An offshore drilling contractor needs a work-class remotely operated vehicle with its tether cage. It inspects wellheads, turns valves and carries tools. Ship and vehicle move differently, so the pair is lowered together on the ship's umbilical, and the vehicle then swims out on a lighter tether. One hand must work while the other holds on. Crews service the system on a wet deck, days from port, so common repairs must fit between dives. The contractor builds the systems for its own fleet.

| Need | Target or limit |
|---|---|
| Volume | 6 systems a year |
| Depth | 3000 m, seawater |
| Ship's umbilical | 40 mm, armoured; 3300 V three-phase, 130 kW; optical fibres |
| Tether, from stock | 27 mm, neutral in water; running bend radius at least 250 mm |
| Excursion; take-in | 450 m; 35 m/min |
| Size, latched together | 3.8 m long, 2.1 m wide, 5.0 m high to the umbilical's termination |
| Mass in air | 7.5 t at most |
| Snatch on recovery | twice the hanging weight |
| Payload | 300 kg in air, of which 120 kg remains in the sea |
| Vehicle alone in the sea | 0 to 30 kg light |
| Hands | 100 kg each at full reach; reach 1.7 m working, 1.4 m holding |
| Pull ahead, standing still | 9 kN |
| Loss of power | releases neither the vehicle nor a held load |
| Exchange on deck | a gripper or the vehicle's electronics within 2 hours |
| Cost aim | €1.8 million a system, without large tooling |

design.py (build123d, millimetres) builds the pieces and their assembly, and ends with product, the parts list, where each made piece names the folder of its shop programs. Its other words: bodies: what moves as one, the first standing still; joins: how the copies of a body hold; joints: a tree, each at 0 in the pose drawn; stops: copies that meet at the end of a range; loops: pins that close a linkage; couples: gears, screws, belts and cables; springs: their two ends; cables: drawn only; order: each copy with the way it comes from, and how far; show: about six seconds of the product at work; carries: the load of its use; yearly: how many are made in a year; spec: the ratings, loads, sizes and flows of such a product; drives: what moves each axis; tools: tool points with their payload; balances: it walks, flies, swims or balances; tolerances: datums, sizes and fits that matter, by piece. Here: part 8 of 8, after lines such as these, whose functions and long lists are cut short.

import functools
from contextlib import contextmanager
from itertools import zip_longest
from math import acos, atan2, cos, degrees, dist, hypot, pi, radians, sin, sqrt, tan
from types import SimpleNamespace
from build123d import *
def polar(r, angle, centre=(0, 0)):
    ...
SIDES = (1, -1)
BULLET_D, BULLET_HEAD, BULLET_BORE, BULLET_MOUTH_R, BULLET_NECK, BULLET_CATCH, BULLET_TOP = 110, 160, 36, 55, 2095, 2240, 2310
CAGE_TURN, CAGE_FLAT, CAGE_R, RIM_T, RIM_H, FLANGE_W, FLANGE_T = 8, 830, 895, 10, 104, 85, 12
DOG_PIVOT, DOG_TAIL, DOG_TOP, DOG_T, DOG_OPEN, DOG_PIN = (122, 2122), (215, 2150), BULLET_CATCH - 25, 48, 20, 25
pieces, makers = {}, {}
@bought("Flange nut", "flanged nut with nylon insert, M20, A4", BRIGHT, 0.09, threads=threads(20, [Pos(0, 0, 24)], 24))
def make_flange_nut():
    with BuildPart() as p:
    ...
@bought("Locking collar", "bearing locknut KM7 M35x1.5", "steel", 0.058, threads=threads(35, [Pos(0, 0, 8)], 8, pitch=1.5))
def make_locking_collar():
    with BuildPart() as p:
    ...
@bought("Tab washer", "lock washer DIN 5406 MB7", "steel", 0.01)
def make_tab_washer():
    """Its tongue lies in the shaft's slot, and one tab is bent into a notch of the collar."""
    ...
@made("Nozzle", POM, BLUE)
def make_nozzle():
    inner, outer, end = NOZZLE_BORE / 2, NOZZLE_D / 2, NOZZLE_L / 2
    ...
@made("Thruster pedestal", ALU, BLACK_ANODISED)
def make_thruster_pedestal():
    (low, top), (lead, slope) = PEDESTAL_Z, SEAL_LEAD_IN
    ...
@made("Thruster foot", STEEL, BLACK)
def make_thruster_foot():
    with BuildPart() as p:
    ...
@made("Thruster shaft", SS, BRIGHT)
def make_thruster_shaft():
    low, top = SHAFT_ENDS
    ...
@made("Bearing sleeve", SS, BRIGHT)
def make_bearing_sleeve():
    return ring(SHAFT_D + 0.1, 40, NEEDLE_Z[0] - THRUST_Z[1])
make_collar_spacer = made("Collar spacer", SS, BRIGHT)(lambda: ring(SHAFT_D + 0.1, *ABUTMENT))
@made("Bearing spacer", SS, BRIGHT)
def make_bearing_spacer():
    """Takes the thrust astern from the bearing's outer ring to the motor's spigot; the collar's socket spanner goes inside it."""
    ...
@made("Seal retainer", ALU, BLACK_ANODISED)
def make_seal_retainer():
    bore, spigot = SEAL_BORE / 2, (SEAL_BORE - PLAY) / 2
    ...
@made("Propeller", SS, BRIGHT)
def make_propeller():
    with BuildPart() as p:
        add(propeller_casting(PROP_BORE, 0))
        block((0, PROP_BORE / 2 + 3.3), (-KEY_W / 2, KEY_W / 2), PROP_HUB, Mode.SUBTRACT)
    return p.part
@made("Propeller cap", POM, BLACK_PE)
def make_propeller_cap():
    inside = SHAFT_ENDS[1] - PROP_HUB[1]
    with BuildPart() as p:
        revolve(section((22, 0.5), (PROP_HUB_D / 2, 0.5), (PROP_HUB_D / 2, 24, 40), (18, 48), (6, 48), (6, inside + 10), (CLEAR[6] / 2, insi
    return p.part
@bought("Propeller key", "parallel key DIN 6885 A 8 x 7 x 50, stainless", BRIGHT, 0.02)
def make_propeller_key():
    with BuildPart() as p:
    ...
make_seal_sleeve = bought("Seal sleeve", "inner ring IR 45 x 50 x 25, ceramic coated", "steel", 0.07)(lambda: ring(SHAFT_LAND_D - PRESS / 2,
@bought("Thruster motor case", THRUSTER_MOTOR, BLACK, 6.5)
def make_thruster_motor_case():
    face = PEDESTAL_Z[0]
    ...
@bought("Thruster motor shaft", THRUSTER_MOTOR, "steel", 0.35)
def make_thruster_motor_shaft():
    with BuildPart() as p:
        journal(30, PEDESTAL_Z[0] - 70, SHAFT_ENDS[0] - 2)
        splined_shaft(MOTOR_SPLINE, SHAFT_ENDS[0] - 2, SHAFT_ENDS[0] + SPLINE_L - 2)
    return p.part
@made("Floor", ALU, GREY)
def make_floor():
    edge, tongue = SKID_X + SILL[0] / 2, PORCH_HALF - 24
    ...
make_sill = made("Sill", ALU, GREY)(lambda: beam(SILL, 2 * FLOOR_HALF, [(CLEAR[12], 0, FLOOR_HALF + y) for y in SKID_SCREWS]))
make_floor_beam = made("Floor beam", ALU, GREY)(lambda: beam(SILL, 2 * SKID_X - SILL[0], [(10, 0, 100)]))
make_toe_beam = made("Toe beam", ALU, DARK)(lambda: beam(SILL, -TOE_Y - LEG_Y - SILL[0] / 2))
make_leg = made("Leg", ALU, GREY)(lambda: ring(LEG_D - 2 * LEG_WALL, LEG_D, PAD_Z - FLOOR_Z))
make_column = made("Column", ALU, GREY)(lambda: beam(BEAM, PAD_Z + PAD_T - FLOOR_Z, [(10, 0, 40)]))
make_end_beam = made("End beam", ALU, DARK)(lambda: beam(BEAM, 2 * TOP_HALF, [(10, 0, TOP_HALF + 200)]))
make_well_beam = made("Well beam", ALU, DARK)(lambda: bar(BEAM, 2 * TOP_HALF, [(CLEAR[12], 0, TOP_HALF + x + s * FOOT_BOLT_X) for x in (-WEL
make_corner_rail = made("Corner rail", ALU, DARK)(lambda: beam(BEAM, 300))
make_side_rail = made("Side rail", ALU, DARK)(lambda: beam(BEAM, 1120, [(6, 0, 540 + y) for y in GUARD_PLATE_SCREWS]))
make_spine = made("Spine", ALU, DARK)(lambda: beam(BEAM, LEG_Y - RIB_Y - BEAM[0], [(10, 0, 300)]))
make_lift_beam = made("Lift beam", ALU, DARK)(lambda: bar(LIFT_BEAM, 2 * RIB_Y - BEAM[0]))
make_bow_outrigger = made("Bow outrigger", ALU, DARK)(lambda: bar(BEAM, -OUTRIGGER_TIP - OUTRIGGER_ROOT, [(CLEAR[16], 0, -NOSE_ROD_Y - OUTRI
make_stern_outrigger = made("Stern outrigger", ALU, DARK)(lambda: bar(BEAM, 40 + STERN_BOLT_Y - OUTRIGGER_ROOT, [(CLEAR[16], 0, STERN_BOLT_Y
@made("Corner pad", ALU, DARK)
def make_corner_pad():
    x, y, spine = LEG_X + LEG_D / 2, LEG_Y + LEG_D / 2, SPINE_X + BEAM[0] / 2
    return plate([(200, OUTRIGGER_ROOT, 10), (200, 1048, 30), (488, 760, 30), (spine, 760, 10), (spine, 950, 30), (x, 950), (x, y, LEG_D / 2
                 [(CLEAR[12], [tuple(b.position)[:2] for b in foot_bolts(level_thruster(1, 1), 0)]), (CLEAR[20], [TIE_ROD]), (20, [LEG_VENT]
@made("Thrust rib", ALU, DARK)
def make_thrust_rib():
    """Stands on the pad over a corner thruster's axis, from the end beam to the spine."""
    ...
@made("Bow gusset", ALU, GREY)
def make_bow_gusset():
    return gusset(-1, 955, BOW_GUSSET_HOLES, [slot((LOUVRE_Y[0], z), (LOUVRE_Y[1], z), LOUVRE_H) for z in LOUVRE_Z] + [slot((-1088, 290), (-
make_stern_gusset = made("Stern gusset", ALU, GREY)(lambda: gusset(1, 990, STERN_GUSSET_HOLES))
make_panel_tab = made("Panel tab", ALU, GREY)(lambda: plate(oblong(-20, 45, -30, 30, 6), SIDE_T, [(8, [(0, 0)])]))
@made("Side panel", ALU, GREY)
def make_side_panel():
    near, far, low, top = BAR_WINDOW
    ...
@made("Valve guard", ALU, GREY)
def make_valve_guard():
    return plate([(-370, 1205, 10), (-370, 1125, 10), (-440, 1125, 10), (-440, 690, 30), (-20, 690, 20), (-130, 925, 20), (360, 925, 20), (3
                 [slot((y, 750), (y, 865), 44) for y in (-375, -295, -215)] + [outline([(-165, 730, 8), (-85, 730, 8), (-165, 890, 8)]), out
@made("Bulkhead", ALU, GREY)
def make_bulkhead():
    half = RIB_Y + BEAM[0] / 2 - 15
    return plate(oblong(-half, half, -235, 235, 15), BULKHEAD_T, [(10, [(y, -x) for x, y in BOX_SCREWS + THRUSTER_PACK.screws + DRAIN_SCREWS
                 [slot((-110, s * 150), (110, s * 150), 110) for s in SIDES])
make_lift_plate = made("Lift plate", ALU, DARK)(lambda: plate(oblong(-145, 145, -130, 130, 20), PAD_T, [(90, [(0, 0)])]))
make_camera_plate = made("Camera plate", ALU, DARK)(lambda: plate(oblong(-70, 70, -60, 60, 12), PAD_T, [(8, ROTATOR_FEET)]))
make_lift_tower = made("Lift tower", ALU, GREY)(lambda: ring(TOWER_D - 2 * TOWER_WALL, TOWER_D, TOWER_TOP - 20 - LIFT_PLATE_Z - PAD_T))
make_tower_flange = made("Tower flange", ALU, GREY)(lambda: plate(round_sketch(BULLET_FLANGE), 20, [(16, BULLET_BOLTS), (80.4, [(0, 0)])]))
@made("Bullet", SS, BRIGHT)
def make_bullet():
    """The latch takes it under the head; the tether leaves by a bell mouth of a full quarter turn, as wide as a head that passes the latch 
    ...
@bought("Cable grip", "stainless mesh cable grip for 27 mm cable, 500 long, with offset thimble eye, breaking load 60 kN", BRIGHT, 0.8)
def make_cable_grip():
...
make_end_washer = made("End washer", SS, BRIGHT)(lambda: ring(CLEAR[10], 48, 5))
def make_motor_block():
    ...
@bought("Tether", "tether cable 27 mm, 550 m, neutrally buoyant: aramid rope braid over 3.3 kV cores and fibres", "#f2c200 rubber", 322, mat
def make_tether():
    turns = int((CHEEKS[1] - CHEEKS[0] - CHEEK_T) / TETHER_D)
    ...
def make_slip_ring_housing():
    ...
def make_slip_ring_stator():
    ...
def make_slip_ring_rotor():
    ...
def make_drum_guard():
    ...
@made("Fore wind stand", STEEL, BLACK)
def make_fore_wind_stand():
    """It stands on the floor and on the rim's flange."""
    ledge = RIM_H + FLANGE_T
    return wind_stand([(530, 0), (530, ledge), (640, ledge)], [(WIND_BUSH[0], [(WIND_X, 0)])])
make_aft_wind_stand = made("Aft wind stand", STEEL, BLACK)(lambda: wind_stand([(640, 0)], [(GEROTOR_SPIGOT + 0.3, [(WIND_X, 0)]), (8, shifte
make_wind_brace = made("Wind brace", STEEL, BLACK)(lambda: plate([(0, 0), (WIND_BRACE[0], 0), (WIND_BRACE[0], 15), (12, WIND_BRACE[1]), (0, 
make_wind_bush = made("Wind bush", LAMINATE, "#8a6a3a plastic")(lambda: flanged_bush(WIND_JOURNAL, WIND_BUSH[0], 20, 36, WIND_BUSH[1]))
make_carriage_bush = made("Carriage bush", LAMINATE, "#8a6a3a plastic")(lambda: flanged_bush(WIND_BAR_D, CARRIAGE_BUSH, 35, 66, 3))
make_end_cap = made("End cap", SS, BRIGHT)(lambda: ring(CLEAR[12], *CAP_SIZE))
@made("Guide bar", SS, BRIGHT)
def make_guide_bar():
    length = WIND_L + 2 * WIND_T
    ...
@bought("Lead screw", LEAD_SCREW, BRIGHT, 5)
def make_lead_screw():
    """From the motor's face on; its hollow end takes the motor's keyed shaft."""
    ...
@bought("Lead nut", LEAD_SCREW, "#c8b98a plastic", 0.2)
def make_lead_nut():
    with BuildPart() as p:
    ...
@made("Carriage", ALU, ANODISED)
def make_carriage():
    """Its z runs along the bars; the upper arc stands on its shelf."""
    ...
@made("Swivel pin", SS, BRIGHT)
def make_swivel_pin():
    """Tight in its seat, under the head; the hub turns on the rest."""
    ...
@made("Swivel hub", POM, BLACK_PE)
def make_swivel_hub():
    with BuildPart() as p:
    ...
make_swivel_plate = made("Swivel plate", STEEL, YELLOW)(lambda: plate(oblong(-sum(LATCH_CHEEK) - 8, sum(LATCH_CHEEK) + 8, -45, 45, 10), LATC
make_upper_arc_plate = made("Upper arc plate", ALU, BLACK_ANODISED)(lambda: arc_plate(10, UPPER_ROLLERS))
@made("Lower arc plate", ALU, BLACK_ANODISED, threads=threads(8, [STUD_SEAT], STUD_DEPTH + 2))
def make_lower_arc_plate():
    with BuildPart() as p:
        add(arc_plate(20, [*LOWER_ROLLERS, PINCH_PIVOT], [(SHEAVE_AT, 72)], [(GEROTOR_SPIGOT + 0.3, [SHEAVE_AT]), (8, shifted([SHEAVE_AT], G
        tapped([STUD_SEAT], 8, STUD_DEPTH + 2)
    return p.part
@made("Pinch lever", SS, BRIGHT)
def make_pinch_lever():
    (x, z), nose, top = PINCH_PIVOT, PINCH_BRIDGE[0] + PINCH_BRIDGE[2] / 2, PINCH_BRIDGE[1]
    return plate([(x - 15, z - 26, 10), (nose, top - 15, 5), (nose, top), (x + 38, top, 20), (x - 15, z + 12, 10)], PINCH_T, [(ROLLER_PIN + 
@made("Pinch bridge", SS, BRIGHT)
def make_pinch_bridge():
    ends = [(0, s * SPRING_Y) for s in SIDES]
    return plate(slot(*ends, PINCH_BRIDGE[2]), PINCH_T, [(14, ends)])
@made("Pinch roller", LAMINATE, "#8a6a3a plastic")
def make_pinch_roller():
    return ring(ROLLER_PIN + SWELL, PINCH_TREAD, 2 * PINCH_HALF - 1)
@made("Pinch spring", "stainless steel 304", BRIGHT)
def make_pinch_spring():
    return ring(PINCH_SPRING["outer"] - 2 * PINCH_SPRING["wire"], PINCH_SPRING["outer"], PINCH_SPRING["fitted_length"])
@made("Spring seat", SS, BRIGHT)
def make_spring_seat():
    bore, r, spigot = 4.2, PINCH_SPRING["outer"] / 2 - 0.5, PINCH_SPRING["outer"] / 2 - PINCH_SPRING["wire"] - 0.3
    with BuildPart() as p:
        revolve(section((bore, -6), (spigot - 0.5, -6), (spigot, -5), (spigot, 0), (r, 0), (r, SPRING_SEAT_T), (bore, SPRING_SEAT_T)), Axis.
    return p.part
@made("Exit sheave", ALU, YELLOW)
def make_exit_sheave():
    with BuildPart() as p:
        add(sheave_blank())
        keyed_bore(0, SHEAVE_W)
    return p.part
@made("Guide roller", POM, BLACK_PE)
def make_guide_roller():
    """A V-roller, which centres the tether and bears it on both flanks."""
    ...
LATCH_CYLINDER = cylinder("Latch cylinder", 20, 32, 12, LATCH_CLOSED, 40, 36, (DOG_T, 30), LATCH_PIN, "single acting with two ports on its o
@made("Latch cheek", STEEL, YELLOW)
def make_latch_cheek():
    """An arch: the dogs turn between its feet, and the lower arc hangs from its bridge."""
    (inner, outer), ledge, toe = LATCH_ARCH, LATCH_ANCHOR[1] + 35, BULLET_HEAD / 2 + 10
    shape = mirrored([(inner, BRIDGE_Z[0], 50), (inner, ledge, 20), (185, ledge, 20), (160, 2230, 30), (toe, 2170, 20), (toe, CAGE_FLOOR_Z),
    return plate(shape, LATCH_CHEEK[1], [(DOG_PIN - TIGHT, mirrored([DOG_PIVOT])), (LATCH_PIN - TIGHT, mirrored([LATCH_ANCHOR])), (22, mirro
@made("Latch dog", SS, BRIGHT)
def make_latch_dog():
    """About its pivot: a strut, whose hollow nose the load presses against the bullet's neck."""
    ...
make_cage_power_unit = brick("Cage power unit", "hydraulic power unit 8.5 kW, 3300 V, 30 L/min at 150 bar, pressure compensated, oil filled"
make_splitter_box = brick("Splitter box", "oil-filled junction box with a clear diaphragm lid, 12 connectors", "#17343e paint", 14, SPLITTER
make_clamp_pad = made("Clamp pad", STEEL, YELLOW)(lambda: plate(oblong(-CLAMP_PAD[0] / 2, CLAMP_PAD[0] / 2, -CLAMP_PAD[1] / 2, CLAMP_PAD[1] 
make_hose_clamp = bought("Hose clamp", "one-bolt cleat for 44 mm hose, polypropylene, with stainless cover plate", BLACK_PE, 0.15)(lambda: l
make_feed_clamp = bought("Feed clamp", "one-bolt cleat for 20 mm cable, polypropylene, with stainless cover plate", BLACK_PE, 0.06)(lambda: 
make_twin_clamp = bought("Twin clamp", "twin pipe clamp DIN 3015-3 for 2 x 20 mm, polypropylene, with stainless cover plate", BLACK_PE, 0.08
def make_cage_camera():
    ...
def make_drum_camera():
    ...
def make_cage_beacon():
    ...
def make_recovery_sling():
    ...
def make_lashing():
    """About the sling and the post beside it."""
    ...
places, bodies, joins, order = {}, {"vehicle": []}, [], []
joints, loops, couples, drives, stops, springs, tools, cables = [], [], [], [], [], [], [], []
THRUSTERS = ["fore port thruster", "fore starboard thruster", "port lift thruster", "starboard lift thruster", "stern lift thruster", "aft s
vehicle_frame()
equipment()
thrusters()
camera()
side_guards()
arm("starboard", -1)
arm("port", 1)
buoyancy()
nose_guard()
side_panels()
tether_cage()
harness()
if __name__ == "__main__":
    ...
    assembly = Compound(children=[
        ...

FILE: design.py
        *[place * make_drum_bush() for place in places["Drum bush"]],  # Drum bush
        *[place * make_slip_ring_housing() for place in places["Slip ring housing"]],  # Slip ring housing
        *[place * make_slip_ring_rotor() for place in places["Slip ring rotor"]],  # Slip ring rotor
        *[place * make_slip_ring_stator() for place in places["Slip ring stator"]],  # Slip ring stator
        *[place * make_fibre_penetrator() for place in places["Fibre penetrator"]],  # Fibre penetrator
        *[place * make_motor_block() for place in places["Motor block"]],  # Motor block

        *[place * makers["Gerotor case"]() for place in places["Gerotor case"]],  # Gerotor case
        *[place * makers["Gerotor shaft"]() for place in places["Gerotor shaft"]],  # Gerotor shaft
        *[place * make_pinion() for place in places["Pinion"]],  # Pinion
        *[place * make_feed_clamp() for place in places["Feed clamp"]],  # Feed clamp
        *[place * makers["Screw M8x45"]() for place in places["Screw M8x45"]],  # Screw M8x45
        *[place * make_twin_clamp() for place in places["Twin clamp"]],  # Twin clamp
        *[place * make_hose_clamp() for place in places["Hose clamp"]],  # Hose clamp
        *[place * make_deck() for place in places["Deck"]],  # Deck
        *[place * make_drum_guard() for place in places["Drum guard"]],  # Drum guard
        *[place * makers["Screw M8x12"]() for place in places["Screw M8x12"]],  # Screw M8x12
        *[place * make_side_post() for place in places["Side post"]],  # Side post
        *[place * make_post_foot() for place in places["Post foot"]],  # Post foot
        *[place * makers["Screw M12x20"]() for place in places["Screw M12x20"]],  # Screw M12x20
        *[place * make_cage_camera() for place in places["Cage camera"]],  # Cage camera
        *[place * make_cage_beacon() for place in places["Cage beacon"]],  # Cage beacon
        *[place * make_drum_camera() for place in places["Drum camera"]],  # Drum camera
        *[place * make_side_cage_fender() for place in places["Side cage fender"]],  # Side cage fender
        *[place * makers["Screw M10x20"]() for place in places["Screw M10x20"]],  # Screw M10x20
        *[place * make_curved_fender() for place in places["Curved fender"]],  # Curved fender
        *[place * make_end_cage_fender() for place in places["End cage fender"]],  # End cage fender
        *[place * make_recovery_sling() for place in places["Recovery sling"]],  # Recovery sling
        *[place * make_lashing() for place in places["Lashing"]],  # Lashing
    ])

product = {
    "name": "Work-class ROV with top-hat tether cage",
    "yearly": 6,
    "pieces": {name: pieces[name] for name in places},
    "bodies": bodies, "joins": joins, "joints": joints, "stops": stops, "loops": loops, "couples": couples, "springs": springs, "drives": drives, "tools": tools,
    # Supply rails
    #   3300 V 3-phase, 26 A: surface transformer > umbilical > cage box > slip ring > drum box > tether > termination box > 112 kW main motor
    #   3300 V 3-phase, 2 A: umbilical > cage box > 8.5 kW cage power unit
    #   3300 V, 1.5 A each: termination box and cage box > fused 5 kVA transformer > 120 V, 9 A > pod
    #   120 V, 3.4 A: the vehicle's pod > dimmer, two switched channels with a 2.5 A fuse each > four flood lamps
    #   24 V, 25 A: each pod's power supply > controller board > six outlets, switched in the plus lead and fused at 8 A (thruster pack; tool packs),
    #     5 A (pan and tilt) and 3.15 A (spot lamps; sonar and cameras; navigation); the multiplexer is never switched, and has a 2 A fuse of its own
    #   Earth: the armour and an earth core of umbilical and tether > the stud in each junction box > straps to its lid and to the frame; the earth core of
    #     each 120 V lead > power supply > tray > cap > strap to the floor, and serrated screws to tube and after cap; the surface holds the 3300 V breakers and insulation monitors
    #   Oil, up to 242 L/min and 257 bar: main reservoir > main pump > filter > both ends of the thruster pack > filter > main reservoir
    #   Oil, 75 L/min at 207 bar: tool pump > filter > the two arm packs > tool reservoir; 30 L/min at 150 bar: cage power unit > filter > cage pack
    #   Case drains, under 2 bar: seven thruster motors > drain manifold > main reservoir; each pump section and each pressure filter's relief valve > its reservoir
    #   Compensation oil, 0.5 bar over the sea, in circuits that don't meet: four fore thrusters and both wrists; three aft thrusters; valve covers;
    #     main motor and bell housing; termination box; in the cage, slip ring, drum box, grey hose and cage box; valve cover and power unit
    # Drivers and inputs
    #   Seven thrusters: stations 1 to 7 of the thruster pack, two hoses each
    #   Starboard arm (7 functions), port arm (5): their own packs, two hoses each, with valves of 8 L/min for swing, shoulder and elbow and of
    #     2.5 L/min for wrist and jaw; load-holding valves and the wrist motor's brake hold them, and
    #     transducers and resolvers answer on the sensor bus of the pack's driver board, in the arm's sensor lead
    #   Latch, sheave, level wind, drum: stations 1 to 4 of the cage pack; the motors' brakes lift with their own oil pressure and drain through the centred spool, and their absolute
    #     encoders and the end switches of both latch cylinders answer through the splitter on the pack's sensor bus
    #   Each pack's coils (24 V; 0.8 A for a thruster, else 0.5 A): its driver board, on one lead from the pod with 24 V and RS-485
    #   Pan and tilt (2 A each), cameras, sonar, spot lamps, navigator and log: the pod's outlets and multiplexer, one lead each; the beacons run on their own cells
    #   Stop: the button at the surface opens the 3300 V contactors and the controller's stop loop; the valves centre, the latch stays shut
    "cables": cables,
    "order": order,
    "tolerances": TOLERANCES,
    "balances": True,  # it swims
    "carries": [{"on": ["Floor-1"], "newtons": 3000}],  # the payload, whose weight in the sea, up to 135 kg, takes the place of the trim weights
    "show": [
        {"move": {"fore latch": DOG_OPEN, "aft latch": DOG_OPEN, "camera tilt": 30}, "seconds": 0.6},
        {"move": {"undock": 700, "drum": 80, "exit sheave": 560, "level wind": -6, "lower arc": -0.8, "upper arc": -0.8, "pump shaft": 720, **{name: 720 for name in THRUSTERS}}, "seconds": 1.4},
        {"move": {"starboard shoulder": -60, "starboard elbow": 50, "starboard wrist pitch": 75, "starboard jaw": 18, "port shoulder": -55, "port elbow": 65, "port jaw": 18,
                  "camera pan": -25, **{name: 1440 for name in THRUSTERS}}, "seconds": 1.6},
        {"move": {"starboard swing": 18, "starboard wrist yaw": 30, "starboard wrist": 180, "port swing": -20, "port wrist": -90, "camera pan": 20, **{name: 2160 for name in THRUSTERS}}, "seconds": 1.4},
        {"move": {"starboard jaw": 0, "port jaw": 0, "starboard wrist": 360, **{name: 2700 for name in THRUSTERS}}, "seconds": 1},
    ],
    "spec": {"grams": 6900000, "size": [None, 3425, None], "volts": 3300, "watts": 130000, "ip": 68,
             # The vehicle in air hangs on the two dogs; four thrusters pull on the tether
             "loads": [*[{"on": f"Latch dog-{k}", "newtons": 21000, "way": [0, 0, -1], "at": [*polar(s * (BULLET_D + BULLET_HEAD) / 4, 90 + CAGE_TURN), DOG_TOP]} for k, s in enumerate(SIDES, 1)],
                       *[{"on": f"Tether lug-{k}", "newtons": 5500, "way": [0, 0, 1]} for k in (1, 2)]]},
}
